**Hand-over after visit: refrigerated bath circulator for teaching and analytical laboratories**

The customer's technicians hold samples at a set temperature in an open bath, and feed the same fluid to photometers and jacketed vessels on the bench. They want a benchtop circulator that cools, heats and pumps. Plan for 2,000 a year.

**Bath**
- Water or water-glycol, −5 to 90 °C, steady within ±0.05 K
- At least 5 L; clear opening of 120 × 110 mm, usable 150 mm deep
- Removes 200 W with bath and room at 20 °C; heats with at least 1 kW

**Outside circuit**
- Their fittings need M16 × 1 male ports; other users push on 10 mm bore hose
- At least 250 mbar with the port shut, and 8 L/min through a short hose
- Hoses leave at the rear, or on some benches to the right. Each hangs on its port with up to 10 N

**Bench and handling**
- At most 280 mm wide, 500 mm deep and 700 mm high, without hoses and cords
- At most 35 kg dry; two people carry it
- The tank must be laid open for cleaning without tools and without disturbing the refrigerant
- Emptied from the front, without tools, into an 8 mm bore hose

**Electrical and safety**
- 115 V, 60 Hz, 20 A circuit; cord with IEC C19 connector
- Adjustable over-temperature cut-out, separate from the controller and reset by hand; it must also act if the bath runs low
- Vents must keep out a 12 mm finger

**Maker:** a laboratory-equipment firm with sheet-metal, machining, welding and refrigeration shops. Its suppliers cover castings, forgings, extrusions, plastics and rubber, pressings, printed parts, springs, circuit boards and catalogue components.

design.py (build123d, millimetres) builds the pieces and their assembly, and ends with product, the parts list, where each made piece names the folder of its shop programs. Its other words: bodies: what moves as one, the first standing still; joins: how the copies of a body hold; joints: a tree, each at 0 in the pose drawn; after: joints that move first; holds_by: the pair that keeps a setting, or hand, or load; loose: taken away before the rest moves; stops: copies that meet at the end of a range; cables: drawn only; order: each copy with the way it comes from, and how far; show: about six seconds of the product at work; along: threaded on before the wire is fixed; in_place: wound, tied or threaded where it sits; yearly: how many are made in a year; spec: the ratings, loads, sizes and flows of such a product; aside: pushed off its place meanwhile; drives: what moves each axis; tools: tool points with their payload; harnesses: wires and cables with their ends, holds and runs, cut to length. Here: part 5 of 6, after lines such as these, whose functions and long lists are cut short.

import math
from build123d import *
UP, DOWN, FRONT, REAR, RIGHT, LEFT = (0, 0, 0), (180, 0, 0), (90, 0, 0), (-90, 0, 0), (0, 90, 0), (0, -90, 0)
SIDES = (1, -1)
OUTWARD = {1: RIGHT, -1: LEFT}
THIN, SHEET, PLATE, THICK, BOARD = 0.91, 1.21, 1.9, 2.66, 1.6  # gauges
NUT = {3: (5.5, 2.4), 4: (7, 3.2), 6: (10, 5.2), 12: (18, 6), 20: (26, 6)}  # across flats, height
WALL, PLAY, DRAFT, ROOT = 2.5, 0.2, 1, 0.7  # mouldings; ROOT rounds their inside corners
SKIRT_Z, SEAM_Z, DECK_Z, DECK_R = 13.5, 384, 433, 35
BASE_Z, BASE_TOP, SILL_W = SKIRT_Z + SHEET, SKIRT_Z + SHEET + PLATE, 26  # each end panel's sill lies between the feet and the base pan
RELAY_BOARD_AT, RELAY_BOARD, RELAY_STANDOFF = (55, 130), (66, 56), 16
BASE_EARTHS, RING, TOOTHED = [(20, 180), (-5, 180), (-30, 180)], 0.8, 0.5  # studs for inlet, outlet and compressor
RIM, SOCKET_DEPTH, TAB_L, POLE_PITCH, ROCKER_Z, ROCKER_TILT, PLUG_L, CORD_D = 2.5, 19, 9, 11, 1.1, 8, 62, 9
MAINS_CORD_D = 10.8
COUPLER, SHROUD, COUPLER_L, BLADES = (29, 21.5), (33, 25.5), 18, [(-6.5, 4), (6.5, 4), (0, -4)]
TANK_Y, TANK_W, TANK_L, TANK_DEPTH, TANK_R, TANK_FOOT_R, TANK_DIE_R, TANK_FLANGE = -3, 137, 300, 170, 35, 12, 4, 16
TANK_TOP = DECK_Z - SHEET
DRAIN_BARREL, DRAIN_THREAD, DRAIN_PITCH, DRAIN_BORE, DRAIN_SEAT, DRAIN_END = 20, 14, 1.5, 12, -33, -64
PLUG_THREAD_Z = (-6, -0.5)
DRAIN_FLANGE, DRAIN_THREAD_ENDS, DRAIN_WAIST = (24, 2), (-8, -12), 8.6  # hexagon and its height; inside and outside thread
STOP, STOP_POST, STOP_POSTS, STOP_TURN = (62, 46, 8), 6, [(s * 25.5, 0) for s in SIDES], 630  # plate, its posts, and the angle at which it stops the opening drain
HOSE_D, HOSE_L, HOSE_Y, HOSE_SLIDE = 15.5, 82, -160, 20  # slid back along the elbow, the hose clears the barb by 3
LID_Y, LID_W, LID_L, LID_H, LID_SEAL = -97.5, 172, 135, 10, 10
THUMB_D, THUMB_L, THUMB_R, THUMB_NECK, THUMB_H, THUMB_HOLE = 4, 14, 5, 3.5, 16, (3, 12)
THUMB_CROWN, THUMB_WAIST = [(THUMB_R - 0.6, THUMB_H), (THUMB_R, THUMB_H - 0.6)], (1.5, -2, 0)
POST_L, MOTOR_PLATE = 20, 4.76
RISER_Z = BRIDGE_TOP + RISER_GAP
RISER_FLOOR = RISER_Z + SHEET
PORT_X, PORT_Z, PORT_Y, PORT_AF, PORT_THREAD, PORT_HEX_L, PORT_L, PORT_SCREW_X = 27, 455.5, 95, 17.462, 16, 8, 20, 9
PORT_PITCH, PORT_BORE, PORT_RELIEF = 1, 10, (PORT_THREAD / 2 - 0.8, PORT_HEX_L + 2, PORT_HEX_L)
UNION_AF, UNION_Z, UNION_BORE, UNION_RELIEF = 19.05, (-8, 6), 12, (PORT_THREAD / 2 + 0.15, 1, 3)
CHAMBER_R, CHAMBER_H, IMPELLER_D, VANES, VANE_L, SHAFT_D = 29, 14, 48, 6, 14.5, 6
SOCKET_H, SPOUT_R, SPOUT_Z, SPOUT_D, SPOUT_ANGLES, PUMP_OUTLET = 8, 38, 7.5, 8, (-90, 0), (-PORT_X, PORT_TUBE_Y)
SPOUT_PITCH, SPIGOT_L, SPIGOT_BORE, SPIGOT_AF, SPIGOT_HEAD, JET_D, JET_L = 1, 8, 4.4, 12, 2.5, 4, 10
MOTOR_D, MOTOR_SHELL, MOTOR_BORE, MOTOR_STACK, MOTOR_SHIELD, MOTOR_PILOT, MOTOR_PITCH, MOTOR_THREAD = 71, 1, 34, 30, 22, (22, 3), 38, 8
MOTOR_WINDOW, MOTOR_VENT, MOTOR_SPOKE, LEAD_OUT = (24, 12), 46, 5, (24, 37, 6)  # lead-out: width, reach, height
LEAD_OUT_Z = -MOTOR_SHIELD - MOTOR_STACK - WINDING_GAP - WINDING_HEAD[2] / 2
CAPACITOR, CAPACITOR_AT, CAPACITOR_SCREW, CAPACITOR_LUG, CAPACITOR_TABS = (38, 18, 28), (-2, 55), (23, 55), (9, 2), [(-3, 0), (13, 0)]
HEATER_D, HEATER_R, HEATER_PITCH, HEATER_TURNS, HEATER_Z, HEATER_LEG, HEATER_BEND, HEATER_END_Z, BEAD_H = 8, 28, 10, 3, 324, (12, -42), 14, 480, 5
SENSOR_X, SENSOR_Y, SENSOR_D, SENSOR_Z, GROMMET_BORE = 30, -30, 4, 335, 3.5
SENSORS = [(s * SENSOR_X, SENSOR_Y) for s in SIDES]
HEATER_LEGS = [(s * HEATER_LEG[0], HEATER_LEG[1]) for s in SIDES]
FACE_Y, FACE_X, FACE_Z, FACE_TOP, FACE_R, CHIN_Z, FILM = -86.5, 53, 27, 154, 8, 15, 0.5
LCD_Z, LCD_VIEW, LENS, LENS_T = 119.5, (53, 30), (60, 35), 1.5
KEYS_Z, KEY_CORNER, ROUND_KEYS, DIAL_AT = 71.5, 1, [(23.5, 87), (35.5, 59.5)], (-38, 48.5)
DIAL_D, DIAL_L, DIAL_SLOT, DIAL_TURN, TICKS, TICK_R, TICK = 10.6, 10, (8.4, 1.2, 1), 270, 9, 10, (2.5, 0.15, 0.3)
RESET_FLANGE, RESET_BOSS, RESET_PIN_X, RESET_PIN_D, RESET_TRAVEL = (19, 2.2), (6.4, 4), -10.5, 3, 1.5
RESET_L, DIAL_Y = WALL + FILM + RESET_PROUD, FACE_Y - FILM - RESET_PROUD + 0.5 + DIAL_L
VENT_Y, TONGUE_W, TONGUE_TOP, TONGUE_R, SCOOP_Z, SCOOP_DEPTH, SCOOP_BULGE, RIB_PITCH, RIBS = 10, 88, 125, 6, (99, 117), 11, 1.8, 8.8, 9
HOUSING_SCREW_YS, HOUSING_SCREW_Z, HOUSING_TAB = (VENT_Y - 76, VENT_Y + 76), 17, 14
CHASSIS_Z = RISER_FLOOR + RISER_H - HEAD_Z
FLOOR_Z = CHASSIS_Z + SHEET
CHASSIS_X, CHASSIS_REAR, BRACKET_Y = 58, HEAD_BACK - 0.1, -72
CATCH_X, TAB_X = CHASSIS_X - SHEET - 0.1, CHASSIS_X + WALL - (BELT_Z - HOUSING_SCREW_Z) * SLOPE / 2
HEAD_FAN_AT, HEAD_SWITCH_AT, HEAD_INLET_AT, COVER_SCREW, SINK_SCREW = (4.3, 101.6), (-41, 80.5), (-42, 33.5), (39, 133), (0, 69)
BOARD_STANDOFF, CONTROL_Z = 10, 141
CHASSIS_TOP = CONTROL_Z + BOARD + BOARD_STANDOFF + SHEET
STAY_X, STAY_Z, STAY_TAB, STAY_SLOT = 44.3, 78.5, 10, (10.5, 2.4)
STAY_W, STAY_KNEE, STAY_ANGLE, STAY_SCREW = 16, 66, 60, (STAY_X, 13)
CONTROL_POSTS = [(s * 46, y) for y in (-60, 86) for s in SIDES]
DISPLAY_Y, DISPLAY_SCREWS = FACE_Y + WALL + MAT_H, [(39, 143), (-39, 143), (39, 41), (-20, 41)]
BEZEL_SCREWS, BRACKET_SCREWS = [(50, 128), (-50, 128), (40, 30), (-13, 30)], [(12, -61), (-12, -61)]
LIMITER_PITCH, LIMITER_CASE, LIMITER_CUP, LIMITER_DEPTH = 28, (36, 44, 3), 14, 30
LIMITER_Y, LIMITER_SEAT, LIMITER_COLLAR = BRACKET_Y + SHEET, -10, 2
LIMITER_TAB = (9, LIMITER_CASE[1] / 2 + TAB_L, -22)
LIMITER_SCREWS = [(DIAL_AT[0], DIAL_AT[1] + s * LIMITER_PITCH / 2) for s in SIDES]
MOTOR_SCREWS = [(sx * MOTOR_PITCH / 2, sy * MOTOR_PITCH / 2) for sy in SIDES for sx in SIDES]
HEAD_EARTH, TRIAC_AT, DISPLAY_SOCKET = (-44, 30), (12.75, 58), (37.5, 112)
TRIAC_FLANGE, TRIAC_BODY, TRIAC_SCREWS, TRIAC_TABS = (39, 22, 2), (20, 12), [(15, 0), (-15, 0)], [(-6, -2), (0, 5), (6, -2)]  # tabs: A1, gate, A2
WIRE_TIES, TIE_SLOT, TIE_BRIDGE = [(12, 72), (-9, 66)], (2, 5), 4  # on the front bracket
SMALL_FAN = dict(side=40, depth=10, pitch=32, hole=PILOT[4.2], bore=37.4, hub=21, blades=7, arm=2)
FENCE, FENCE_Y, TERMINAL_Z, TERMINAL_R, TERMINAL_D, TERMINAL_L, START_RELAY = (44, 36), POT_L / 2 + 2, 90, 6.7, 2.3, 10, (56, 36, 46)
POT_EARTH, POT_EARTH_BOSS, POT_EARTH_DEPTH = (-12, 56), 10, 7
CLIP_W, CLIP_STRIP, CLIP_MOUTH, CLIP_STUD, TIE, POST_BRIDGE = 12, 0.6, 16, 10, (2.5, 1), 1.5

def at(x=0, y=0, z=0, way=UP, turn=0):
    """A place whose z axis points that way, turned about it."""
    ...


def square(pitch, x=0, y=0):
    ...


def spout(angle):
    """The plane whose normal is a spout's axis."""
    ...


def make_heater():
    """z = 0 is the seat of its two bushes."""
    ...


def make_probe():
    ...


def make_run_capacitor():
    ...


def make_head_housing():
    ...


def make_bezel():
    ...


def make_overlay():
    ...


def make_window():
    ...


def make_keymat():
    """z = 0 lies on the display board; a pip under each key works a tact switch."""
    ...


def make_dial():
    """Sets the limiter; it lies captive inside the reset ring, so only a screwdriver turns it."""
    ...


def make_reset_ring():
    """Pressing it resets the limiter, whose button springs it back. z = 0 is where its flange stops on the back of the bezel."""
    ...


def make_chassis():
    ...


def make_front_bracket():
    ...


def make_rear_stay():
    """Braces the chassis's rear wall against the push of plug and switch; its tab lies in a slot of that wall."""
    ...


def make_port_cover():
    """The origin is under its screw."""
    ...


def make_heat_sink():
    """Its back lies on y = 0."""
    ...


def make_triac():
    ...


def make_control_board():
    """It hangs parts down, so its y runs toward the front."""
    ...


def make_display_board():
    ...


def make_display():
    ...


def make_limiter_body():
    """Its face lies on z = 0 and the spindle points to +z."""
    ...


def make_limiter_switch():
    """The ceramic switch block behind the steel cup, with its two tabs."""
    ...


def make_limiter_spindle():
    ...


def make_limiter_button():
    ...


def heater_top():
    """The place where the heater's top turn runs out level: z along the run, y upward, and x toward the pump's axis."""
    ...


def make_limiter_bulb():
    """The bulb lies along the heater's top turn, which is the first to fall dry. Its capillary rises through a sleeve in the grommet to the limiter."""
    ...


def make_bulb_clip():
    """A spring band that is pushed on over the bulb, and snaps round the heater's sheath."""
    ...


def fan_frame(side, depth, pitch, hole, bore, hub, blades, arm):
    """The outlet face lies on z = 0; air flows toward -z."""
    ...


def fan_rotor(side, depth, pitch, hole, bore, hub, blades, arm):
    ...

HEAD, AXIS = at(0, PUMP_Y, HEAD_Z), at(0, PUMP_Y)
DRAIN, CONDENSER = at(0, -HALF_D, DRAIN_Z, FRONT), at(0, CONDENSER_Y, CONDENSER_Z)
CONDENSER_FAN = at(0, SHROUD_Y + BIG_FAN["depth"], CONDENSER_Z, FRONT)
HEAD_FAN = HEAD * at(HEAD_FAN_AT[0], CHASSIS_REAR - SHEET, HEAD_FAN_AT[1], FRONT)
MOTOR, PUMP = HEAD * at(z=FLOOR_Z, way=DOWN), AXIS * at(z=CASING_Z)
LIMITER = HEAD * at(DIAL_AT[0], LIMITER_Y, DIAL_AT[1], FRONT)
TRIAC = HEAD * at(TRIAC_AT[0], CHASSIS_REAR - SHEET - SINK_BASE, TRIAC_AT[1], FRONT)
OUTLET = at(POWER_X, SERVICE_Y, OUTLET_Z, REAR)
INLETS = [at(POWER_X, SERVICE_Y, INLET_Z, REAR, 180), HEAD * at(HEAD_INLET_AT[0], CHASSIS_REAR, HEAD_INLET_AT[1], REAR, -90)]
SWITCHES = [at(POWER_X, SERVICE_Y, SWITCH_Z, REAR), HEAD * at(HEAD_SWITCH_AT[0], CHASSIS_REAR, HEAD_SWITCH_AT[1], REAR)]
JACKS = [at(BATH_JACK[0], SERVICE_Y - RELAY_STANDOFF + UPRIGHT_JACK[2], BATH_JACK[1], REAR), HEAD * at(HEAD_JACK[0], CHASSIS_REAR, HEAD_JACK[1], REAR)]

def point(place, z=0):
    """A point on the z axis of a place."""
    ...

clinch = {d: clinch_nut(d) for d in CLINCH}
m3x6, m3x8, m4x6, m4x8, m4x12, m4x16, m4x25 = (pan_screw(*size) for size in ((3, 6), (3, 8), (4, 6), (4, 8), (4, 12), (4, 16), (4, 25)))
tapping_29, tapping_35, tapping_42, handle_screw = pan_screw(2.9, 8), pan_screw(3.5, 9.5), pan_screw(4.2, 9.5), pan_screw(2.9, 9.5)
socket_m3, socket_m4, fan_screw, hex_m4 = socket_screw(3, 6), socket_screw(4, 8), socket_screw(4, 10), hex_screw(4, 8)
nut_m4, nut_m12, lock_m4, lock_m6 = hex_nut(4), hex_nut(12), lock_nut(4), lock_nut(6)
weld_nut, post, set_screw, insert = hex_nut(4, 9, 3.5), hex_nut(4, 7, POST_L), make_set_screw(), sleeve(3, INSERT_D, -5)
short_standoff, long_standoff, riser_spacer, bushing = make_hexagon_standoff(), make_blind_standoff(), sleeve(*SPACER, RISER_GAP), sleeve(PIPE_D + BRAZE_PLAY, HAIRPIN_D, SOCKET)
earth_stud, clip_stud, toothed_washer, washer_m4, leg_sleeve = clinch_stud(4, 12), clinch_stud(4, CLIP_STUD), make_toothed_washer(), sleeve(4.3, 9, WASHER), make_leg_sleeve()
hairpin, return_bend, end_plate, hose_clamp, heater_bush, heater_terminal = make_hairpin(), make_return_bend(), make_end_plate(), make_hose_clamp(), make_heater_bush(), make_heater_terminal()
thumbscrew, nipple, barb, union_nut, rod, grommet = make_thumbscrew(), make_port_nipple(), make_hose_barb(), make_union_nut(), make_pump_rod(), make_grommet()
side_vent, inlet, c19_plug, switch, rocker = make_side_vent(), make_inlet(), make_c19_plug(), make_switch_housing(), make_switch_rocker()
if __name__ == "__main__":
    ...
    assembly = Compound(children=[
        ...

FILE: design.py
        *[HEAD * at(*p, CHASSIS_Z - MOTOR_PLATE, DOWN) * m4x12 for p in MOTOR_SCREWS],  # Motor screw
        HEAD * at(*CAPACITOR_AT, FLOOR_Z) * make_run_capacitor(),  # Run capacitor-1
        HEAD * at(*CAPACITOR_SCREW, CHASSIS_Z, DOWN) * clinch[3],  # Capacitor nut-1
        HEAD * at(*CAPACITOR_SCREW, FLOOR_Z + CAPACITOR_LUG[1]) * m3x6,  # Capacitor screw-1
        AXIS * at(z=RISER_Z) * make_heater(),  # Heater-1
        *[AXIS * at(*p, RISER_Z) * heater_bush for p in HEATER_LEGS],  # Heater bush
        *[AXIS * at(*p, HEATER_END_Z) * heater_terminal for p in HEATER_LEGS],  # Heater terminal
        *[AXIS * at(*p, RISER_FLOOR, turn=30) * nut_m12 for p in HEATER_LEGS],  # Heater nut
        *[AXIS * at(*p, RISER_Z) * grommet for p in SENSORS],  # Sensor grommet
        AXIS * at(*SENSORS[0], SENSOR_Z) * make_probe(),  # Temperature probe-1
        AXIS * make_limiter_bulb(),  # Limiter bulb-1
        AXIS * heater_top().location * make_bulb_clip(),  # Bulb clip-1
        LIMITER * make_limiter_body(),  # Limiter body-1
        LIMITER * make_limiter_switch(),  # Limiter switch-1
        LIMITER * make_limiter_spindle(),  # Limiter spindle-1
        LIMITER * at(RESET_PIN_X) * make_limiter_button(),  # Limiter button-1
        *[HEAD * at(x, BRACKET_Y, z, FRONT) * m4x6 for x, z in LIMITER_SCREWS],  # Limiter screw

        HEAD * at(DIAL_AT[0], DIAL_Y, DIAL_AT[1], FRONT) * make_dial(),  # Dial-1
        HEAD * at(DIAL_AT[0], FACE_Y + WALL, DIAL_AT[1], FRONT) * make_reset_ring(),  # Reset ring-1

        HEAD * make_chassis(),  # Chassis-1
        HEAD * at(*HEAD_EARTH, CHASSIS_Z) * earth_stud,  # Head earth stud-1
        HEAD * at(*HEAD_EARTH, FLOOR_Z) * toothed_washer,  # Head earth washer-1
        HEAD * at(*HEAD_EARTH, FLOOR_Z + TOOTHED + RING) * nut_m4,  # Head earth nut-1
        HEAD * make_front_bracket(),  # Front bracket-1
        *[HEAD * at(*p, CHASSIS_Z, DOWN) * clinch[4] for p in BRACKET_SCREWS],  # Bracket nut
        *[HEAD * at(*p, FLOOR_Z + SHEET) * socket_m4 for p in BRACKET_SCREWS],  # Bracket screw
        HEAD * at(STAY_X) * make_rear_stay(),  # Rear stay-1
        HEAD * at(*STAY_SCREW, CHASSIS_Z, DOWN) * clinch[3],  # Stay nut-1
        HEAD * at(*STAY_SCREW, FLOOR_Z + SHEET) * m3x6,  # Stay screw-1
        HEAD_FAN * fan_frame(**SMALL_FAN),  # Head fan frame-1
        HEAD_FAN * fan_rotor(**SMALL_FAN),  # Head fan rotor-1
        *[HEAD_FAN * at(*p, -SHEET, DOWN) * tapping_42 for p in square(SMALL_FAN["pitch"])],  # Head fan screw
        HEAD * at(y=CHASSIS_REAR - SHEET) * make_heat_sink(),  # Heat sink-1
        HEAD * at(SINK_SCREW[0], CHASSIS_REAR, SINK_SCREW[1], REAR) * m4x6,  # Heat sink screw-1
        TRIAC * make_triac(),  # Triac-1
        *[TRIAC * at(*p, TRIAC_FLANGE[2]) * m4x6 for p in TRIAC_SCREWS],  # Triac screw
        HEAD * at(COVER_SCREW[0], CHASSIS_REAR, COVER_SCREW[1]) * make_port_cover(),  # Port cover-1
        HEAD * at(COVER_SCREW[0], CHASSIS_REAR - SHEET, COVER_SCREW[1], FRONT) * clinch[3],  # Cover nut-1
        HEAD * at(COVER_SCREW[0], CHASSIS_REAR + THIN, COVER_SCREW[1], REAR) * m3x6,  # Cover screw-1
        *[HEAD * at(*p, CONTROL_Z + BOARD) * short_standoff for p in CONTROL_POSTS],  # Control standoff
        *[HEAD * at(*p, CHASSIS_TOP) * m3x6 for p in CONTROL_POSTS],  # Standoff screw
        HEAD * at(z=CONTROL_Z + BOARD, way=DOWN) * make_control_board(),  # Control board-1
        *[HEAD * at(*p, CONTROL_Z, DOWN) * m3x6 for p in CONTROL_POSTS],  # Control screw
        HEAD * make_bezel(),  # Bezel-1
        *[HEAD * at(x, BRACKET_Y, z, REAR) * insert for x, z in BEZEL_SCREWS],  # Bezel insert
        *[HEAD * at(x, BRACKET_Y + SHEET, z, REAR) * socket_m3 for x, z in BEZEL_SCREWS],  # Bezel screw
        HEAD * at(y=FACE_Y, way=FRONT) * make_overlay(),  # Overlay-1
        HEAD * at(0, FACE_Y + LENS_T - FILM, LCD_Z, FRONT) * make_window(),  # Window-1
        HEAD * at(y=DISPLAY_Y, way=FRONT) * make_keymat(),  # Keymat-1
        HEAD * at(0, DISPLAY_Y, LCD_Z, FRONT) * make_display(),  # Display-1
        HEAD * at(y=DISPLAY_Y + BOARD, way=FRONT) * make_display_board(),  # Display board-1
        *[HEAD * at(x, DISPLAY_Y + BOARD, z, REAR) * tapping_29 for x, z in DISPLAY_SCREWS],  # Display screw
        HEAD * make_head_housing(),  # Head housing-1
        *[HEAD * at(s * (CHASSIS_X - SHEET), y, HOUSING_SCREW_Z, OUTWARD[-s]) * clinch[3] for s in SIDES for y in HOUSING_SCREW_YS],  # Housing nut
        *[HEAD * at(s * TAB_X, y, HOUSING_SCREW_Z, OUTWARD[s]) * m3x6 for s in SIDES for y in HOUSING_SCREW_YS],  # Housing screw
        *[HEAD * at(y=VENT_Y, turn=a) * side_vent for a in (0, 180)],  # Side vent
    ])


# ---------------------------------------------------------------- product

ABOVE, BELOW, AHEAD, BEHIND, FROM_RIGHT, FROM_LEFT = [0, 0, 1], [0, 0, -1], [0, -1, 0], [0, 1, 0], [1, 0, 0], [-1, 0, 0]
STAINLESS, WETTED, HARD_STAINLESS, GALVANISED = "stainless steel 304", "stainless steel 316", "hardened stainless steel A286", "galvanised steel DX51D"
BRUSHED, LIGHT_GREY, MID_GREY, BROWN = "brushed stainless steel", "#cfcdd8 plastic", "#a09fb6 plastic", "#5a4a38 plastic"
MOTOR_UNIT = "capacitor-run induction motor 115 V 60 Hz, 62 W, 0.09 N m at 3000 rpm, frame 71, stack 30, open, class B, ball bearings, two shaft ends, thermally protected"
HEATER_UNIT = "coiled tubular heating element 115 V 1200 W, water, sheath 8 mm 316L, M12 x 1 bushes"
LIMITER_UNIT = "adjustable capillary temperature limiter 30-130 C with sprung manual reset button, 250 V 16 A"
COMPRESSOR_UNIT = "hermetic piston compressor R134a, 4 cm3, 115 V 60 Hz, 170 W"
BIG_FAN_UNIT, SMALL_FAN_UNIT = "mains axial fan 120 x 120 x 38, shaded-pole motor 115 V 20 W, 185 m3/h", "axial fan 40 x 40 x 10, brushless motor 12 V 1 W, 11 m3/h"
SWITCH_UNIT, FOOT_UNIT = "rocker switch with thermal circuit breaker, 2-pole, 250 V 20 A, snap-in", "rubber foot with stud 20 x 13.5, M6 x 10, 17 kg"


def made(material, finish, *names, **more):
    return {name: {"folder": name.lower().replace(" ", "_"), "material": material, "finish": finish, **more} for name in names}


def standard(what, *names, finish="stainless steel"):
    return {name: {"bought": what, "finish": finish} for name in names}


def hardened(what, *names):
    """Self-clinching fasteners of the precipitation-hardened grade that is made for stainless sheet."""
    return {name: {**piece, "material": HARD_STAINLESS} for name, piece in standard(what, *names).items()}


def bought(what, material, finish, grams, **more):
    return {"bought": what, "material": material, "finish": finish, "grams": grams, **more}


def thread(male, d, pitch, z0, z1, place=(0, 0)):
    return {"male": male, "d": d, "pitch": pitch, "from": [*place, z0], "to": [*place, z1]}


def spout_thread(angle):
    mouth, root = (point(spout(angle).location, r) for r in (SPOUT_R, CHAMBER_R))
    return {"male": False, "d": SPOUT_D, "pitch": SPOUT_PITCH, "from": mouth, "to": root}


def copies(name, last, first=1):
    return [f"{name}-{k}" for k in range(first, last + 1)]


def put(what, way=None, travel=30):
    return {"put": [what] if isinstance(what, str) else what, **({"from": way, "travel": travel} if way else {})}


def lead_in(what, *moves):
    """A step whose way has several moves, given from the place outward."""
    return {**put(what), "path": list(moves)}


def both_sides(name, count, travel=30):
    """The first half of the copies comes from the right, the rest from the left."""
    return put(copies(name, count // 2), FROM_RIGHT, travel), put(copies(name, count, count // 2 + 1), FROM_LEFT, travel)


def group(name, *steps):
    return {"group": name, "steps": list(steps)}


def joined(how, host, *others):
    return [[other, host, how] for other in others]


def cord_end(socket, plug, place):
    return {"on": socket, "drawn": plug, "by": "C19", "at": point(place, RIM + PLUG_L), "out": BEHIND}


def tabs(on, place, z, out, *points, by="spade 6.3"):
    """Push-on terminals on the tabs of a unit, numbered in turn."""
    tips = [point(place * at(*p), z) for p in points]
    return {"on": on, "by": by, "at": tips[0], "out": out, "pins": {str(k): tip for k, tip in enumerate(tips, 1)}}


def header(board, ref):
    return {"board": f"{board} board-1", "ref": ref}


def leads(name, after, start, way, end, *wires, holds=None):
    """A harness of one run; each wire is (net, size and colour, amps), on the same pin at both ends."""
    return {"name": name, "after": after, "ends": {"a": start, "b": end}, "holds": holds or {}, "runs": [["a", *way, "b"]],
            "wires": [[net, f"a.{k}", f"b.{k}", size, amps] for k, (net, size, amps) in enumerate(wires, 1)]}


def poles(y):
    return (-POLE_PITCH / 2, y), (POLE_PITCH / 2, y)


def socket_tabs(on, place, *points):
    return tabs(on, place, -SOCKET_DEPTH - TAB_L, AHEAD, *points)


def switch_tabs(k, side):
    """The supply side (1) or the load side (-1) of a switch."""
    return socket_tabs(f"Switch housing-{k}", SWITCHES[k - 1], *poles(side * POLE_PITCH / 2))


def limiter_tab(side):
    return tabs("Limiter switch-1", LIMITER, LIMITER_TAB[2], ABOVE, (side * LIMITER_TAB[0], LIMITER_TAB[1]))


def heater_tab(k):
    return tabs(f"Heater terminal-{k}", AXIS, HEATER_END_Z + TAB_L, ABOVE, HEATER_LEGS[k - 1])


def motor_leads(side):
    """The motor's own wires: the mains pair on the left (-1), the capacitor's on the right (1)."""
    return {"on": "Motor coil-1", "by": "lead", "at": point(MOTOR * at(side * LEAD_OUT[0] / 3, -LEAD_OUT[1]), LEAD_OUT_Z), "out": BEHIND}


def wire_tie(k):
    x, z = WIRE_TIES[k - 1]
    return {"tie": {"tie": "Front bracket-1", "at": point(HEAD * at(x, LIMITER_Y + 2), z), "along": BELOW}}


def earth_ring(name, k, place):
    """It goes on its stud between toothed washer and nut."""
    return {"on": f"{name} stud-{k}", "after": f"{name} washer-{k}", "by": "ring M4", "at": point(place, TOOTHED), "out": AHEAD, "row": ABOVE}


def base_earth(k):
    return earth_ring("Earth", k, at(*BASE_EARTHS[k - 1], BASE_TOP))


def mains(line, neutral, amps):
    return (line, LIVE, amps), (neutral, NEUTRAL, amps)


DISPLAY_LEAD = ["+3V3", "GND", "SCK", "MOSI", "LCD_CS", "LCD_A0", "LCD_RESET", "KEYS"]
HEAD_OPEN, BATH_OPEN = "Standoff screw-4", "Service screw-6"
LIVE, NEUTRAL, EARTH = "AWG12 black", "AWG12 white", ("PE", "AWG12 green-yellow", 0)
HEAD_LOAD, FULL_LOAD = 11.5, 14  # amps of the head, and with heater and compressor both on; the rating of 11.5 A holds with the heater pulsed

product = {
    "name": "Refrigerated bath circulator",
    "yearly": 2000,
    "pieces": {
        **made(GALVANISED, "zinc steel", "Base pan", "Tank tray", "Drain hatch", "End plate", "Fan shroud"),
        **made(STAINLESS, BRUSHED, "Front panel", "Rear panel", "Service plate", "Deck", "Tank", "Lid", "Bridge frame", "Bridge plate", "Riser", "Port bracket", "Chassis", "Front bracket", "Rear stay", "Port cover", "Drain stop"),
        **made("stainless spring steel 301", "stainless steel", "Earthing strip"),
        **made("steel DC01", "#e4e4ee paint", "Side panel"),
        **made("ABS", MID_GREY, "Corner cap", "Grip", "Drain cap"),
        **made("TPE", MID_GREY, "Cap plug"),
        **made("PA6-GF30", MID_GREY, "Lid handle"),
        **made("PA6-GF30", "black plastic", "Motor fan wheel"),
        **made("PA6", "#c8352e plastic", "Dial"),
        **made("PA6", "black plastic", "Reset ring"),
        **made("PC-ABS V0", LIGHT_GREY, "Head housing", "Bezel"),
        **made("PC-ABS V0", MID_GREY, "Side vent"),
        **made("PET", LIGHT_GREY, "Overlay"),
        **made("acrylic", "clear", "Window"),
        **made("silicone", "#9fb3ea plastic", "Keymat"),
        **made("foam", "#e0cf92 plastic", "Insulation"),  # rigid polyurethane foam
        **made("foam", "black rubber", "Lid seal"),  # closed-cell polyamide foam
        **made("foam", "black rubber", "Bridge gasket"),  # closed-cell EPDM sponge
        **made("foam", "black rubber", "Riser gasket"),  # closed-cell silicone sponge
        **made(WETTED, "stainless steel", "Evaporator", "Drain elbow", "Hose bead", "Supply tube", "Return tube", "Hose barb", "Pump rod", "Pump shaft", "Coupling"),
        **made(WETTED, "stainless steel", "Port nipple", threads=[thread(True, PORT_THREAD, PORT_PITCH, PORT_RELIEF[1], PORT_L)]),
        **made(WETTED, "stainless steel", "Union nut", threads=[thread(False, PORT_THREAD, PORT_PITCH, UNION_Z[0], UNION_RELIEF[1])]),
        **made("PEI", "#8a899c plastic", "Drain plug", threads=[thread(True, DRAIN_THREAD, DRAIN_PITCH, *PLUG_THREAD_Z)]),
        **made("stainless steel 303", "stainless steel", "Thumbscrew", threads=[thread(True, THUMB_D, 0.7, THUMB_WAIST[1], -THUMB_L)]),
        **made("PPS-GF40", "black plastic", "Drain body", threads=[thread(False, DRAIN_THREAD, DRAIN_PITCH, DRAIN_FLANGE[1], DRAIN_THREAD_ENDS[0]), thread(True, DRAIN_BARREL, DRAIN_PITCH, 0, DRAIN_THREAD_ENDS[1])]),
        **made("PPS-GF40", BROWN, "Pump casing", threads=[spout_thread(angle) for angle in SPOUT_ANGLES]),
        **made("PPS-GF40", BROWN, "Pump cover", "Impeller"),
        **made("PPS-GF40", BROWN, "Pump nozzle", "Pump cap", threads=[thread(True, SPOUT_D, SPOUT_PITCH, 0, -SPIGOT_L)]),
        **made("copper", "copper", "Hairpin", "Charging tube", set=True),
        **made("copper", "copper", "Return bend", "Discharge tube", "Liquid tube", "Suction tube", "Capillary"),
        **made("brass CW617N", "brass", "Capillary adapter"),
        **made("aluminium 3003-H14", "aluminium", "Fin pack"),
        **made("aluminium 6063-T6", "aluminium", "Heat sink"),
        **made("aluminium 5052-H32", "aluminium", "Motor plate"),
        **made(WETTED, "stainless steel", "Purge tube"),
        **made("PTFE", "white plastic", "Throttle ring"),
        **made("FR4", "green plastic", "Control board", "Display board", "Relay board"),
        **hardened("CLINCH M3", "Corner nut", "Cover nut", "Stay nut", "Capacitor nut", "Housing nut"),
        **hardened("CLINCH M4", "Deck nut", "Service nut", "Riser nut", "Bracket nut"),
        **hardened("CLINCH M6", "Purge nut"),
        **hardened("STUD M4x12", "Head earth stud"),
        **standard("CLINCH M4", "Base nut", "Shroud nut"),
        **standard("CLINCH M6", "Foot nut"),
        **standard("STUD M4x12", "Earth stud"),
        **standard("STUD M4x10", "Clip stud", "Hatch stud"),
        **standard("STUD M6x35", "Mount stud"),
        **standard("INSERT M3x5", "Bezel insert", finish="brass"),
        **standard("ISO7045 M3x6", "Stop screw", "Relay screw", "Control screw", "Standoff screw", "Cover screw", "Stay screw", "Capacitor screw", "Housing screw"),
        **standard("ISO7045 M3x8", "Corner screw"),
        **standard("ISO7045 M4x6", "Limiter screw", "Heat sink screw", "Triac screw", "Compressor earth screw"),
        **standard("ISO7045 M4x8", "Base screw", "Service screw", "Rod screw"),
        **standard("ISO7045 M4x12", "Chassis screw", "Motor screw", "Pump cover screw"),
        **standard("ISO7045 M4x16", "Bridge screw"),
        **standard("ISO7045 M4x25", "Pump screw"),
        **standard("ISO4762 M3x6", "Bezel screw"),
        **standard("ISO4762 M4x8", "Port screw", "Bracket screw"),
        **standard("ISO4762 M4x10", "Condenser fan screw"),
        **standard("ISO4017 M4x8", "Deck screw"),
        **standard("ISO4026 M3x4", "Set screw"),
        **standard("TAPPING 2.9x8", "Display screw"),
        **standard("TAPPING 2.9x9.5", "Handle screw"),
        **standard("TAPPING 3.5x9.5", "Shroud screw"),
        **standard("TAPPING 4.2x9.5", "Condenser screw", "Head fan screw"),
        **standard("ISO7089 M4", "Port washer"),
        **standard("ISO4032 M4", "Earth nut", "Head earth nut", "Clip nut"),
        **standard("ISO7040 M6", "Mount nut"),
        **standard("ISO10511 M4", "Impeller nut", "Hatch nut"),
        **standard("ISO4035 M12x1", "Heater nut"),
        "Seat ring": {"bought": "ORING 6x2", "material": "rubber EPDM"},
        "Stem ring": {"bought": "ORING 9.5x1.5", "material": "rubber EPDM"},
        "Shaft seal": bought("V-ring shaft seal VA-13", "rubber FKM", "black rubber", 0.8),
        "Weld nut": bought("weld nut DIN 929 M4, stainless", STAINLESS, "stainless steel", 1.5, threads=[thread(False, 4, 0.7, 0, 3.5)]),
        "Riser post": bought("hexagon standoff M4 x 20, female-female, 7 across flats, stainless", STAINLESS, "stainless steel", 4.8, threads=[thread(False, 4, 0.7, 0, POST_L)]),
        "Control standoff": bought("hexagon standoff M3 x 10, female-female, 5.5 across flats, brass", "brass", "brass", 1.76,
                                   threads=[thread(False, 3, 0.5, end, BOARD_STANDOFF / 2) for end in (0, BOARD_STANDOFF)]),
        "Stop post": bought("self-clinching standoff M3 x 6, hardened stainless", "hardened stainless steel 416", "stainless steel", 0.32, threads=[thread(False, 3, 0.5, 0, STOP_POST)]),
        "Relay standoff": bought("blind self-clinching standoff M3 x 16, hardened stainless", "hardened stainless steel 416", "stainless steel", 1.4, threads=[thread(False, 3, 0.5, RELAY_STANDOFF / 2, RELAY_STANDOFF)]),
        "Purge fitting": bought("capped tube fitting M6, 12 across flats, stainless", STAINLESS, "stainless steel", 18, threads=[thread(True, 6, 1, 0, -5)]),
        "Drain nut": bought("thin weld nut M20 x 1.5, 26 across flats, stainless", STAINLESS, "stainless steel", 13, threads=[thread(False, DRAIN_BARREL, 1.5, 0, NUT[20][1])]),
        "Riser spacer": bought("round spacer M4 x 4, bore 4.3, outside 8, stainless", STAINLESS, "stainless steel", 1.1),
        "Hub ring": bought("spring clip, compression ring for a 9 mm hub, 3 wide, stainless", "stainless spring steel 301", "stainless steel", 0.6),
        "Mount sleeve": bought("round spacer M6 x 22, bore 6.4, outside 9, steel", "zinc steel", "zinc steel", 5.4),
        "Mount washer": bought("large or penny washer ISO7093 M6, 18 x 1.6, zinc steel", "zinc steel", "zinc steel", 2.8),
        **{name: bought("toothed lock washer DIN 6797 A M4", "zinc steel", "zinc steel", 0.11) for name in ("Base washer", "Earth washer", "Head earth washer", "Compressor earth washer")},
        "Compressor mount": bought("rubber grommet for a compressor foot, 16 mm hole, 28 x 22", "rubber EPDM", "black rubber", 11),
        "Sensor grommet": bought("silicone grommet for a 6 mm hole, 6 x 3.5, 1.2 mm panel", "silicone", "black rubber", 0.2),
        "Foot": bought(FOOT_UNIT, "rubber", "black rubber", 4.3),
        "Foot stud": bought(FOOT_UNIT, "zinc steel", "zinc steel", 5, threads=[thread(True, 6, 1, 0, 10)]),
        "Drain hose": bought("EPDM hose 9.5 x 15.5", "rubber EPDM", "black rubber", 12),
        "Loop hose": bought("clear silicone hose 9.5 x 14.3", "silicone", "clear", 58),
        "Hose clamp": bought("worm-drive hose clip DIN 3017, 12-20 x 9, stainless", STAINLESS, "stainless steel", 12),
        "Suction sleeve": bought("slit self-sealing foam pipe insulation 6 x 6", "foam", "black rubber", 5),
        "Leg sleeve": bought("slit self-sealing foam pipe insulation 8 x 6", "foam", "black rubber", 1.3),
        "Air seal": bought("self-adhesive foam tape 10 x 10", "foam", "black rubber", 4),
        "Hatch foam": bought("closed-cell foam insulation sheet 32 mm, cut 83 x 104", "foam", "black rubber", 14),
        "Tube bushing": bought("copper flush bushing for brazing, 5/16 x 1/4 inch", "copper", "copper", 0.9),
        "Drier": bought("spun copper filter-drier 19 x 90, 10 g molecular sieve", "copper", "copper", 30),
        "Drier clip": bought("closed spring tool clip 19 mm, stainless", "stainless spring steel 301", "stainless steel", 4, flexible=True),
        "Tie post": bought("stand-off mount for a cable tie, M4, nylon", "PA6", "black plastic", 3.5, threads=[thread(False, 4, 0.7, 0, CLIP_STUD - 1)]),
        "Capillary tie": bought("cable tie 2.5 x 100, nylon", "PA6", "black plastic", 0.3, flexible=True),
        "Accumulator": bought("spun copper suction accumulator 28.6 x 80, with standpipe", "copper", "copper", 55),
        "Accumulator wrap": bought("self-adhesive foam insulating tape 50 x 3", "foam", "black rubber", 2),
        "Compressor": bought(COMPRESSOR_UNIT, "mild steel S235", "black paint", 7900,
                             threads=[{"male": False, "d": 4, "pitch": 0.7, "from": [POT_EARTH[0], FENCE_Y, POT_EARTH[1]], "to": [POT_EARTH[0], FENCE_Y - POT_EARTH_DEPTH, POT_EARTH[1]]}]),
        "Start relay": bought("plug-on start relay and overload protector for a compressor, 115 V", "PBT-GF30 V0", "black plastic", 110),
        "Condenser fan frame": bought(BIG_FAN_UNIT, "die-cast aluminium", "black paint", 341),
        "Condenser fan rotor": bought(BIG_FAN_UNIT, "steel hub with pa6 blades", "dark grey plastic", 209),
        "Head fan frame": bought(SMALL_FAN_UNIT, "PBT-GF30", "black plastic", 9.9),
        "Head fan rotor": bought(SMALL_FAN_UNIT, "PBT-GF30", "black plastic", 6.8),
        "Motor stator": bought(MOTOR_UNIT, "electrical steel", "grey steel", 480),
        "Motor coil": bought(MOTOR_UNIT, "copper wire", "copper", 215),
        "Motor brackets": bought(MOTOR_UNIT, "zinc steel", "zinc steel", 270, threads=[thread(False, 4, 0.7, 0, -MOTOR_THREAD, p) for p in MOTOR_SCREWS]),
        "Motor rotor": bought(MOTOR_UNIT, "steel", "steel", 235),
        "Run capacitor": bought("film run capacitor CBB61, 5 uF 250 V, 85 C, class S3, with lug and 6.3 mm tabs", "PBT-GF30 V0", "black plastic", 28),
        "Heater": bought(HEATER_UNIT, WETTED, "stainless steel", 200),
        "Heater bush": bought(HEATER_UNIT, WETTED, "stainless steel", 17, threads=[thread(True, 12, 1, 0, 11)]),
        "Heater terminal": bought(HEATER_UNIT, "steatite", "white plastic", 1),
        "Temperature probe": bought("Pt100 probe class A, 4 x 145, stainless sheath", WETTED, "stainless steel", 10),
        "Limiter body": bought(LIMITER_UNIT, "zinc steel", "zinc steel", 35, threads=[thread(False, 4, 0.7, 0, -6, (0, s * LIMITER_PITCH / 2)) for s in SIDES]),
        "Limiter switch": bought(LIMITER_UNIT, "steatite", "white plastic", 30),
        "Limiter spindle": bought(LIMITER_UNIT, "zinc steel", "zinc steel", 6),
        "Limiter button": bought(LIMITER_UNIT, "zinc steel", "zinc steel", 1.5),
        "Limiter bulb": bought(LIMITER_UNIT, WETTED, "stainless steel", 6, flexible=True),  # the 1.5 mm capillary is threaded in straight, and bent by hand
        "Bulb clip": bought("spring clip for a 4 mm bulb on an 8 mm heater sheath, stainless", "stainless spring steel 301", "stainless steel", 1, flexible=True),
        "Triac": bought("triac 25 A 600 V, insulated flange package with 6.3 mm tabs", "epoxy", "black plastic", 20),
        "Display": bought("graphic LCD 128 x 64, chip on glass, with backlight, 62 x 38, 3.3 V", "glass", "#cfdcd2 plastic", 22),
        "Power inlet": bought("IEC 60320 C20 appliance inlet, 250 V 20 A, snap-in", "PA6-GF30 V0", "black plastic", 16),
        "Power outlet": bought("IEC 60320 sheet J appliance outlet, 250 V 20 A, snap-in", "PA6-GF30 V0", "black plastic", 22),
        "C19 plug": bought("moulded IEC 60320 C19 connector of a cord set, 20 A", "PVC", "black plastic", 55),
        "C20 plug": bought("moulded IEC 60320 C20 plug of a cord set, 20 A", "PVC", "black plastic", 55),
        "Switch housing": bought(SWITCH_UNIT, "pa66", "black plastic", 24),
        "Switch rocker": bought(SWITCH_UNIT, "pa66", "black plastic", 4),
        "Control jack": bought("screened RJ45 jack for a board, side entry, RJHSE-5380", "brass C260", "nickel", 5),
        "Bath jack": bought("RJ45 jack for a board, top entry, PJ012-8P8C", "PBT-GF30 V0", "black plastic", 3),
    },
    "bodies": {
        "cabinet": ["Base pan-1"],
        "lid": ["Lid-1", "Lid seal-1", "Lid handle-1", *copies("Handle screw", 2)],
        "drain plug": ["Drain plug-1", "Drain cap-1", "Seat ring-1", "Stem ring-1"],
        "dial": ["Dial-1", "Limiter spindle-1"],
        "reset ring": ["Reset ring-1", "Limiter button-1"],
        "pump rotor": ["Motor rotor-1", "Motor fan wheel-1", "Hub ring-1", "Coupling-1", "Shaft seal-1", *copies("Set screw", 2), "Pump shaft-1", "Impeller-1", "Impeller nut-1"],
        "condenser rotor": ["Condenser fan rotor-1"],
        "head rotor": ["Head fan rotor-1"],
        "bath rocker": ["Switch rocker-1"],
        "head rocker": ["Switch rocker-2"],
    },
    "joints": [
        {"name": "lid", "type": "slide", "on": "cabinet", "moves": "lid", "at": [0, LID_Y, DECK_Z], "axis": ABOVE, "range": [0, 60], "loose": True},
        {"name": "drain", "type": "screw", "on": "cabinet", "moves": "drain plug", "at": point(DRAIN), "axis": AHEAD, "pitch": DRAIN_PITCH, "range": [0, STOP_TURN]},
        {"name": "limiter", "type": "hinge", "on": "cabinet", "moves": "dial", "at": point(LIMITER), "axis": BEHIND, "range": [-DIAL_TURN / 2, DIAL_TURN / 2], "holds_by": ["Limiter body-1", "Limiter spindle-1"]},
        {"name": "reset", "type": "slide", "on": "cabinet", "moves": "reset ring", "at": point(LIMITER * at(RESET_PIN_X)), "axis": BEHIND, "range": [0, RESET_TRAVEL]},
        {"name": "pump", "type": "hinge", "on": "cabinet", "moves": "pump rotor", "at": point(MOTOR), "axis": ABOVE},
        {"name": "condenser fan", "type": "hinge", "on": "cabinet", "moves": "condenser rotor", "at": point(CONDENSER_FAN), "axis": AHEAD},
        {"name": "head fan", "type": "hinge", "on": "cabinet", "moves": "head rotor", "at": point(HEAD_FAN), "axis": AHEAD},
        *[{"name": f"{name} switch", "type": "hinge", "on": "cabinet", "moves": f"{name} rocker", "at": point(place, ROCKER_Z), "axis": FROM_RIGHT, "range": [0, 2 * ROCKER_TILT],
           "holds_by": [f"Switch housing-{k}", f"Switch rocker-{k}"]} for k, name, place in zip((1, 2), ("bath", "head"), SWITCHES)],
    ],
    "stops": [{"joint": "drain", "at": STOP_TURN, "between": ["Drain cap-1", "Drain stop-1"]}, {"joint": "reset", "at": 0, "between": ["Reset ring-1", "Bezel-1"]}, {"joint": "reset", "at": RESET_TRAVEL, "between": ["Limiter button-1", "Limiter body-1"]}],
    "drives": [  # the compressor's motor and piston are sealed in its pot and have no joint
        {"joint": "pump", "by": ["Motor stator-1", "Motor rotor-1"], "rated": 0.09, "peak": 0.12, "speed": 3000 * 6, "brake": False},
        {"joint": "condenser fan", "by": ["Condenser fan frame-1", "Condenser fan rotor-1"], "rated": 0.012, "peak": 0.015, "speed": 3100 * 6, "brake": False},
        {"joint": "head fan", "by": ["Head fan frame-1", "Head fan rotor-1"], "rated": 0.0005, "peak": 0.001, "speed": 6000 * 6, "brake": False},
    ],
    "tools": [{"on": "Tank-1", "at": [0, LID_Y, TANK_TOP - TANK_DEPTH], "payload_kg": 6}],  # fluid and samples
    "joins": [  # set screws, motor screws, pump screws, rod screws and the drain body go in with thread-locker, which is not listed
        # nuts, studs and standoffs are self-clinching: the sheet flows into an undercut that isn't drawn
        *joined("press", "Base pan-1", *copies("Foot nut", 4), *copies("Base nut", 10), *copies("Mount stud", 4), *copies("Clip stud", 2), *copies("Earth stud", 3)),
        *joined("press", "Front panel-1", "Corner nut-2", "Corner nut-4", *copies("Deck nut", 4, 3), *copies("Stop post", 2)),
        *joined("press", "Rear panel-1", "Corner nut-1", "Corner nut-3", *copies("Deck nut", 2), *copies("Service nut", 6)),
        *joined("press", "Service plate-1", *copies("Relay standoff", 4)),
        *joined("press", "Fan shroud-1", *copies("Shroud nut", 4)),
        *joined("press", "Tank tray-1", *copies("Hatch stud", 2)),
        *joined("press", "Riser-1", *copies("Riser nut", 2), "Purge nut-1"),
        *joined("press", "Chassis-1", *copies("Bracket nut", 2), *copies("Housing nut", 4), "Cover nut-1", "Stay nut-1", "Capacitor nut-1", "Head earth stud-1"),
        *joined("press", "Bezel-1", *copies("Bezel insert", 4)),  # knurled, and set with heat
        *[[f"Cap plug-{k}", f"Corner cap-{k}", "press"] for k in range(1, 5)],  # on a soft barb
        ["Drain cap-1", "Drain plug-1", "press"],  # on a knurl
        ["Dial-1", "Limiter spindle-1", "press"],
        ["Reset ring-1", "Limiter button-1", "press"],
        ["Motor fan wheel-1", "Motor rotor-1", "press"],
        ["Hub ring-1", "Motor fan wheel-1", "clamp"],
        ["Temperature probe-1", "Sensor grommet-1", "press"],
        ["Bulb clip-1", "Heater-1", "clamp"],
        ["Bulb clip-1", "Limiter bulb-1", "clamp"],
        ["Start relay-1", "Compressor-1", "press"],  # held by its sprung contacts, as are the three plugs
        *joined("press", "Loop hose-1", *copies("Hose barb", 2)),
        ["C19 plug-1", "Power inlet-1", "press"],
        ["C19 plug-2", "Power inlet-2", "press"],
        ["C20 plug-1", "Power outlet-1", "press"],
        ["Grip-1", "Front panel-1", "snap"],
        ["Grip-2", "Rear panel-1", "snap"],
        *joined("snap", "Service plate-1", "Power outlet-1", "Power inlet-1", "Switch housing-1"),
        *joined("snap", "Chassis-1", "Power inlet-2", "Switch housing-2", *copies("Side vent", 2)),
        *joined("weld", "Tank-1", "Evaporator-1", "Drain elbow-1", "Deck-1", *copies("Weld nut", 4)),  # TIG; the nuts by projection
        ["Drain nut-1", "Front panel-1", "weld"],  # by projection; the marks lie under the drain cap
        ["Hose bead-1", "Drain elbow-1", "weld"],  # TIG, all round the end face
        ["Insulation-1", "Tank-1", "glue"],  # foaming polyurethane adhesive, which fills the draft
        ["Tank tray-1", "Insulation-1", "glue"],
        ["Purge tube-1", "Riser-1", "weld"],
        ["Purge tube-1", "Purge fitting-1", "glue"],  # anaerobic sealant
        ["Shaft seal-1", "Coupling-1", "press"],  # stretched on
        *joined("clamp", "Drain hose-1", *copies("Hose clamp", 2)),
        *joined("press", "Drain hose-1", "Drain elbow-1", "Drain body-1"),  # pushed on, and squeezed tight by the clips
        *joined("press", "Fin pack-1", *copies("Hairpin", 6)),  # by expanding the tubes
        *joined("crimp", "End plate-1", *copies("Hairpin", 6)),
        *joined("crimp", "End plate-2", *copies("Hairpin", 6)),
        *[[f"Return bend-{k}", f"Hairpin-{k + step}", "solder"] for k in range(1, 6) for step in (0, 1)],  # these and all refrigerant joints below are torch-brazed
        *joined("solder", "Compressor-1", "Discharge tube-1", "Suction tube-1", "Charging tube-1"),
        *joined("solder", "Tube bushing-1", "Discharge tube-1", "Hairpin-1"),
        *joined("solder", "Tube bushing-2", "Liquid tube-1", "Hairpin-6"),
        *joined("solder", "Drier-1", "Liquid tube-1", "Capillary-1"),
        ["Capillary-1", "Capillary adapter-1", "solder"],
        *joined("solder", "Evaporator-1", "Capillary adapter-1", "Accumulator-1"),
        ["Suction tube-1", "Accumulator-1", "solder"],
        ["Drier clip-1", "Drier-1", "clamp"],
        *joined("tie", "Capillary tie-1", "Capillary-1", "Tie post-1"),
        *joined("braze", "Port nipple-1", "Supply tube-1", "Port bracket-1"),
        *joined("braze", "Port nipple-2", "Return tube-1", "Port bracket-1"),
        ["Bath jack-1", "Relay board-1", "solder"],
        ["Control jack-1", "Control board-1", "solder"],
        ["Display-1", "Display board-1", "solder"],
        *joined("glue", "Bezel-1", "Overlay-1", "Window-1"),

        ["Lid seal-1", "Lid-1", "glue"],
        ["Air seal-1", "Front panel-1", "glue"],
        ["Suction sleeve-1", "Suction tube-1", "glue"],  # contact cement keeps damp air off the cold tubes
        ["Accumulator wrap-1", "Accumulator-1", "glue"],
        *joined("glue", "Evaporator-1", *copies("Leg sleeve", 2)),
    ],
    "order": [
        group("ports", put("Port bracket-1"), put(copies("Port nipple", 2), BEHIND), put(["Supply tube-1", "Return tube-1"], AHEAD, 40)),
        group("tray", put("Tank tray-1"), put(copies("Hatch stud", 2), ABOVE, 50)),
        group("tank", put("Tank-1"), put(copies("Weld nut", 4), BELOW, 180), put("Drain elbow-1", BELOW), put("Hose bead-1", AHEAD), put("Evaporator-1", ABOVE, 320), put("Deck-1", ABOVE, 60),
              put("Insulation-1", BELOW, 320), put("@tray", BELOW, 150), put("Drain hose-1", AHEAD, 110), put(copies("Hose clamp", 2), AHEAD, 110)),
        group("fan", put("Fan shroud-1"), put(copies("Shroud nut", 4), AHEAD), put(["Condenser fan frame-1", "Condenser fan rotor-1"], BEHIND),
              *[lead_in(copies("Condenser fan screw", k + 1, k), [0, 11, 0], [0, 0, s * 20]) for k, s in zip((1, 3), SIDES)]),  # the key passes through the rear flange
        group("condenser", put("Fin pack-1"), *both_sides("End plate", 2), put(copies("Hairpin", 6), FROM_LEFT, 160), put([*copies("Return bend", 5), *copies("Tube bushing", 2)], FROM_RIGHT),
              put("@fan", BEHIND, 80), *both_sides("Shroud screw", 4, 15)),
        group("compressor", put("Compressor-1"), put("Suction tube-1", FROM_LEFT, 40), put(copies("Compressor mount", 4), BELOW),
              put(copies("Mount sleeve", 4), BELOW), put("Compressor earth washer-1", BEHIND), put("Compressor earth screw-1", BEHIND)),
        group("rear", put("Rear panel-1"), put(copies("Service nut", 6), AHEAD, 50), put("Corner nut-1", FROM_LEFT, 10), put("Corner nut-3", FROM_RIGHT, 10), put(copies("Deck nut", 2), BELOW, 10),
              put("Grip-2", BEHIND)),
        group("front", put("Front panel-1"), put("Drain nut-1", BEHIND, 50), put(copies("Stop post", 2), BEHIND), put("Corner nut-2", FROM_LEFT, 10), put("Corner nut-4", FROM_RIGHT, 10), put(copies("Deck nut", 4, 3), BELOW, 10),
              put("Grip-1", AHEAD), put("Air seal-1", BEHIND, 50)),
        group("drain", put("Drain plug-1"), put(["Seat ring-1", "Stem ring-1"], BEHIND, 20), put("Drain cap-1", AHEAD)),
        group("relay board", put("Relay board-1"), put("Bath jack-1", BEHIND)),
        group("service plate", put("Service plate-1"), put(copies("Relay standoff", 4), BEHIND), put(["Power outlet-1", "Power inlet-1"], BEHIND, 40), put(["Switch housing-1", "Switch rocker-1"], BEHIND, 40),
              put("@relay board", AHEAD), put(copies("Relay screw", 4), AHEAD)),
        group("lid", put("Lid-1"), put("Lid handle-1", ABOVE), put(copies("Handle screw", 2), BELOW), put("Lid seal-1", BELOW)),
        group("display board", put("Display board-1"), put("Display-1", AHEAD)),
        group("control board", put("Control board-1"), put("Control jack-1", BELOW), put(copies("Control standoff", 4), ABOVE), put(copies("Control screw", 4), BELOW)),
        group("bezel", put("Bezel-1"), put(copies("Bezel insert", 4), BEHIND), put("Window-1", AHEAD), put("Overlay-1", AHEAD), put("Keymat-1", BEHIND), put("@display board", BEHIND),
              put(copies("Display screw", 4), BEHIND)),
        group("head front", put("Front bracket-1"), put(["Limiter body-1", "Limiter switch-1", "Limiter spindle-1", "Limiter button-1", "Limiter bulb-1"], BEHIND, 50), put(copies("Limiter screw", 2), AHEAD),
              put("Dial-1", AHEAD), put("Reset ring-1", AHEAD), put("@bezel", AHEAD, 40), put(copies("Bezel screw", 4), BEHIND)),
        group("heat sink", put("Heat sink-1"), put("Triac-1", AHEAD), put(copies("Triac screw", 2), AHEAD)),
        group("chassis", put("Chassis-1"), put([*copies("Bracket nut", 2), "Stay nut-1", "Capacitor nut-1", "Head earth stud-1"], BELOW),
              lead_in(copies("Housing nut", 2), [-5, 0, 0], [0, -190, 0]), lead_in(copies("Housing nut", 4, 3), [5, 0, 0], [0, -190, 0]),
              put("Cover nut-1", AHEAD), put("Head earth washer-1", ABOVE), put("Head earth nut-1", ABOVE),
              put("@heat sink", AHEAD), put("Heat sink screw-1", BEHIND), put(["Head fan frame-1", "Head fan rotor-1"], AHEAD), put(copies("Head fan screw", 4), BEHIND),
              put("Power inlet-2", BEHIND, 40), put(["Switch housing-2", "Switch rocker-2"], BEHIND, 40), put("Run capacitor-1", ABOVE), put("Capacitor screw-1", ABOVE),
              put(["Motor stator-1", "Motor coil-1", "Motor brackets-1", "Motor rotor-1"], ABOVE, 190), put("Motor plate-1", BELOW, 40), put(copies("Motor screw", 4), BELOW), put("Motor fan wheel-1", ABOVE),
              put("Hub ring-1", ABOVE), put("Coupling-1", BELOW), put("Pump shaft-1", BELOW), put(copies("Set screw", 2), FROM_RIGHT, 10)),
        group("head", put("Riser-1"), put(copies("Riser nut", 2), AHEAD, 10), put("Purge nut-1", FROM_RIGHT, 10), put("Purge tube-1", ABOVE, 45), put("Purge fitting-1", FROM_LEFT),
              put(copies("Riser post", 4), ABOVE), put("Riser gasket-1", BELOW), put(copies("Riser spacer", 4), BELOW), put("Bridge plate-1", BELOW), put(copies("Bridge screw", 4), BELOW),
              put(copies("Sensor grommet", 2), BELOW), put(["Heater-1", *copies("Heater bush", 2), *copies("Heater terminal", 2)], BELOW, 60), put(copies("Heater nut", 2), ABOVE, 60),
              put("Earthing strip-1", BEHIND), put("@ports", ABOVE, 180), put(copies("Port washer", 2), BEHIND, 50), put(copies("Port screw", 2), BEHIND, 50),
              put(copies("Pump rod", 2), BELOW, 140), put(copies("Rod screw", 2), ABOVE, 40),
              put("@chassis", ABOVE, 200), put(copies("Chassis screw", 4), ABOVE, 16), lead_in("Rear stay-1", [0, -3, 0], [0, 0, 25], [40, 0, 0]), put("Stay screw-1", ABOVE),
              put("Temperature probe-1", ABOVE, 180), put("@head front", ABOVE, 220), put("Bulb clip-1", [round(-v, 3) for v in heater_top().x_dir]),
              lead_in(copies("Bracket screw", 2), [0, 0, 35], [100, 0, 0]), lead_in("@control board", [0, -2, 0], [0, 0, -2], [-130, 0, 0]),
              put(copies("Standoff screw", 4), ABOVE), put("Port cover-1", BEHIND), put("Cover screw-1", BEHIND),
              put("Shaft seal-1", BELOW, 150), put("Pump casing-1", BELOW), put("Throttle ring-1", BELOW), put("Impeller-1", BELOW), put("Impeller nut-1", BELOW),
              put("Pump cover-1", BELOW), put([*copies("Pump screw", 2), *copies("Pump cover screw", 4)], BELOW), put("Pump nozzle-1", AHEAD, 15), put("Pump cap-1", FROM_RIGHT, 15),
              put("Head housing-1", ABOVE, 170), *both_sides("Housing screw", 4), *both_sides("Side vent", 2), put(copies("Hose barb", 2), BEHIND), put(copies("Union nut", 2), BEHIND, 40)),
        put("Base pan-1"), put([*copies("Foot nut", 4), *copies("Base nut", 10)], ABOVE), put([*copies("Mount stud", 4), *copies("Clip stud", 2), *copies("Earth stud", 3)], BELOW, 40),
        put(copies("Earth washer", 3), ABOVE), put(copies("Earth nut", 3), ABOVE), put(["Drier clip-1", "Tie post-1"], ABOVE), put("Clip nut-1", ABOVE),
        put("@condenser", ABOVE), put(copies("Condenser screw", 4), BELOW),
        put("@compressor", ABOVE, 180), *[lead_in([f"{name}-{k}", f"{name}-{k + 2}"], [0, 0, 13], [s * 70, 0, 0]) for name in ("Mount washer", "Mount nut") for k, s in zip((1, 2), SIDES)],
        put(["Discharge tube-1", "Liquid tube-1"], FROM_RIGHT, 40), lead_in("Drier-1", [0, 8, 0], [0, 0, 20], [40, 0, 0]), lead_in("Capillary-1", [0, 22, 0], [60, 0, 0]),
        {"put": ["Capillary tie-1"], "in_place": "tied"}, put(["Capillary adapter-1", "Accumulator-1"], ABOVE),
        put("@rear", BEHIND, 60), put("@front", AHEAD, 60), put(copies("Base washer", 4), BELOW), put(copies("Base screw", 4), BELOW),
        *[put([f"Foot-{k}", f"Foot stud-{k}"], BELOW) for k in range(1, 5)], put("@tank", ABOVE, 290),
        *[lead_in([f"Deck screw-{k}", f"Deck screw-{k + 2}"], [0, 0, 10], [s * 40, 0, 0]) for k, s in zip((1, 2), SIDES)],
        put("Charging tube-1", FROM_LEFT, 40),  # the closed circuit is tested, evacuated and charged through it, and only then is it pinched
        put("Start relay-1", BEHIND, 40), *[{"put": [name], "in_place": "opened"} for name in ("Suction sleeve-1", *copies("Leg sleeve", 2))],  # slit, and laid on after brazing
        {"put": ["Accumulator wrap-1"], "in_place": "wound"},
        {**put("Drain body-1", AHEAD, 70), "aside": {name: [0, HOSE_SLIDE, 0] for name in ("Drain hose-1", *copies("Hose clamp", 2))}},  # screwed home clear of the hose
        put("@drain", AHEAD, 40), put("Drain stop-1", AHEAD), put(copies("Stop screw", 2), AHEAD),  # through the open hatch the hose is slid onto the barb, clamped, and watched in the leak test
        lead_in("Drain hatch-1", [0, 0, -10], [0, 16, 0], [150, 0, 0]), lead_in(copies("Hatch nut", 2), [0, 0, -10], [0, 16, 0], [90, 0, 0]), put("Hatch foam-1", FROM_RIGHT, 100),
        put("@service plate", BEHIND, 40), put(copies("Service screw", 6), BEHIND),
        *both_sides("Side panel", 2, 40), put(copies("Base washer", 10, 5), BELOW), put(copies("Base screw", 10, 5), BELOW),
        *both_sides("Corner cap", 4), *both_sides("Corner screw", 4), *both_sides("Cap plug", 4),
        put("Bridge frame-1", ABOVE), put("Bridge gasket-1", ABOVE), put("@head", ABOVE, 160), put(copies("Thumbscrew", 4), ABOVE, 20),
        put("Loop hose-1", BEHIND), put(["C19 plug-1", "C19 plug-2", "C20 plug-1"], BEHIND), put("@lid", ABOVE, 20),
    ],
    # Supply 115 V 60 Hz, 11.5 A: Mains cord, Power inlet-1, Bath inlet lead, Switch housing-1 (20 A breaker), Bath mains lead, then
    #   Relay board-1 (8 A time-lag fuse in clips, varistor, relay K1): compressor 2.2 A by the Compressor lead, condenser fan 0.25 A by the Condenser fan lead;
    #   Power outlet-1, Link cord, Power inlet-2, Head inlet lead, Switch housing-2, Head switch lead, Control board-1:
    #     heater 10.4 A, pulsed: 15 A fuse, Heater lead, limiter, Heater feed, heater, Heater lead, Triac lead, triac (fired by U4);
    #     pump motor 0.6 A: 2 A fuse, relay K1, Pump lead; its auxiliary winding reaches the Run capacitor by the Capacitor lead.
    # The Mains cord and all single wires ahead of a fuse are AWG12, for the 20 A breakers. The Link cord (18 A) feeds only the head, whose fuses pass 17 A.
    # Supply 12 V, 0.42 A from PS1 of the control board: head fan 0.08 A by the Head fan lead, relay board 0.06 A by the Control lead.
    # Supply 3.3 V from U2: display board 0.04 A by the Display lead; the Pt100 reaches U3 by the Probe lead.
    # Inlets, outlet and compressor each have an earth lead and a stud of their own; toothed washers bond the painted side panels to the base.
    # All push-on terminals are fully insulated.
    # The leads that reach the service plate have slack, so that it can be drawn out and unplugged.
    # Link cord and Control lead reach the head when it is turned a quarter either way. The Condenser fan lead passes well under the drain hatch.
    "harnesses": [
        {"name": "Link cord",
         "ends": {"bath": cord_end("Power outlet-1", "C20 plug-1", OUTLET), "head": cord_end("Power inlet-2", "C19 plug-2", INLETS[1])},
         "runs": [["bath", 650, [30, 335, 140], [-60, 345, 140], [-105, 345, 290], [-72, 305, 450], "head"]],
         "cables": [{"kind": "mains cord SJT 14/3", "d": CORD_D, "from": "bath", "to": "head", "amps": HEAD_LOAD}]},
        {"name": "Control lead",
         "ends": {name: {"on": jack, "by": "RJ45", "at": point(place), "out": BEHIND} for jack, name, place in zip(("Bath jack-1", "Control jack-1"), ("bath", "head"), JACKS)},
         "runs": [["bath", 650, [82, 256, 165], [84, 245, 228], [113, 288, 268], [78, 277, 328], [0, 235, 335], [-90, 235, 400], [-60, 250, 470], [-5, 245, 505], [4, 228, 575], "head"]],
         "cables": [{"kind": "grey Cat5 patch cable", "d": 5.5, "from": "bath", "to": "head", "amps": 0.1}]},
        {"name": "Mains cord",  # it runs on to a wall plug
         "ends": {"bath": cord_end("Power inlet-1", "C19 plug-1", INLETS[0]), "wall": {"by": "open", "at": [-60, 340, MAINS_CORD_D / 2], "out": FROM_RIGHT}},
         "runs": [["bath", 160, "wall"]],
         "cables": [{"kind": "mains cord SJT 12/3", "d": MAINS_CORD_D, "from": "bath", "to": "wall", "amps": FULL_LOAD}]},
        leads("Bath inlet lead", BATH_OPEN, socket_tabs("Power inlet-1", INLETS[0], *BLADES[1::-1]), [50], switch_tabs(1, 1), *mains("L_IN", "N_IN", FULL_LOAD)),
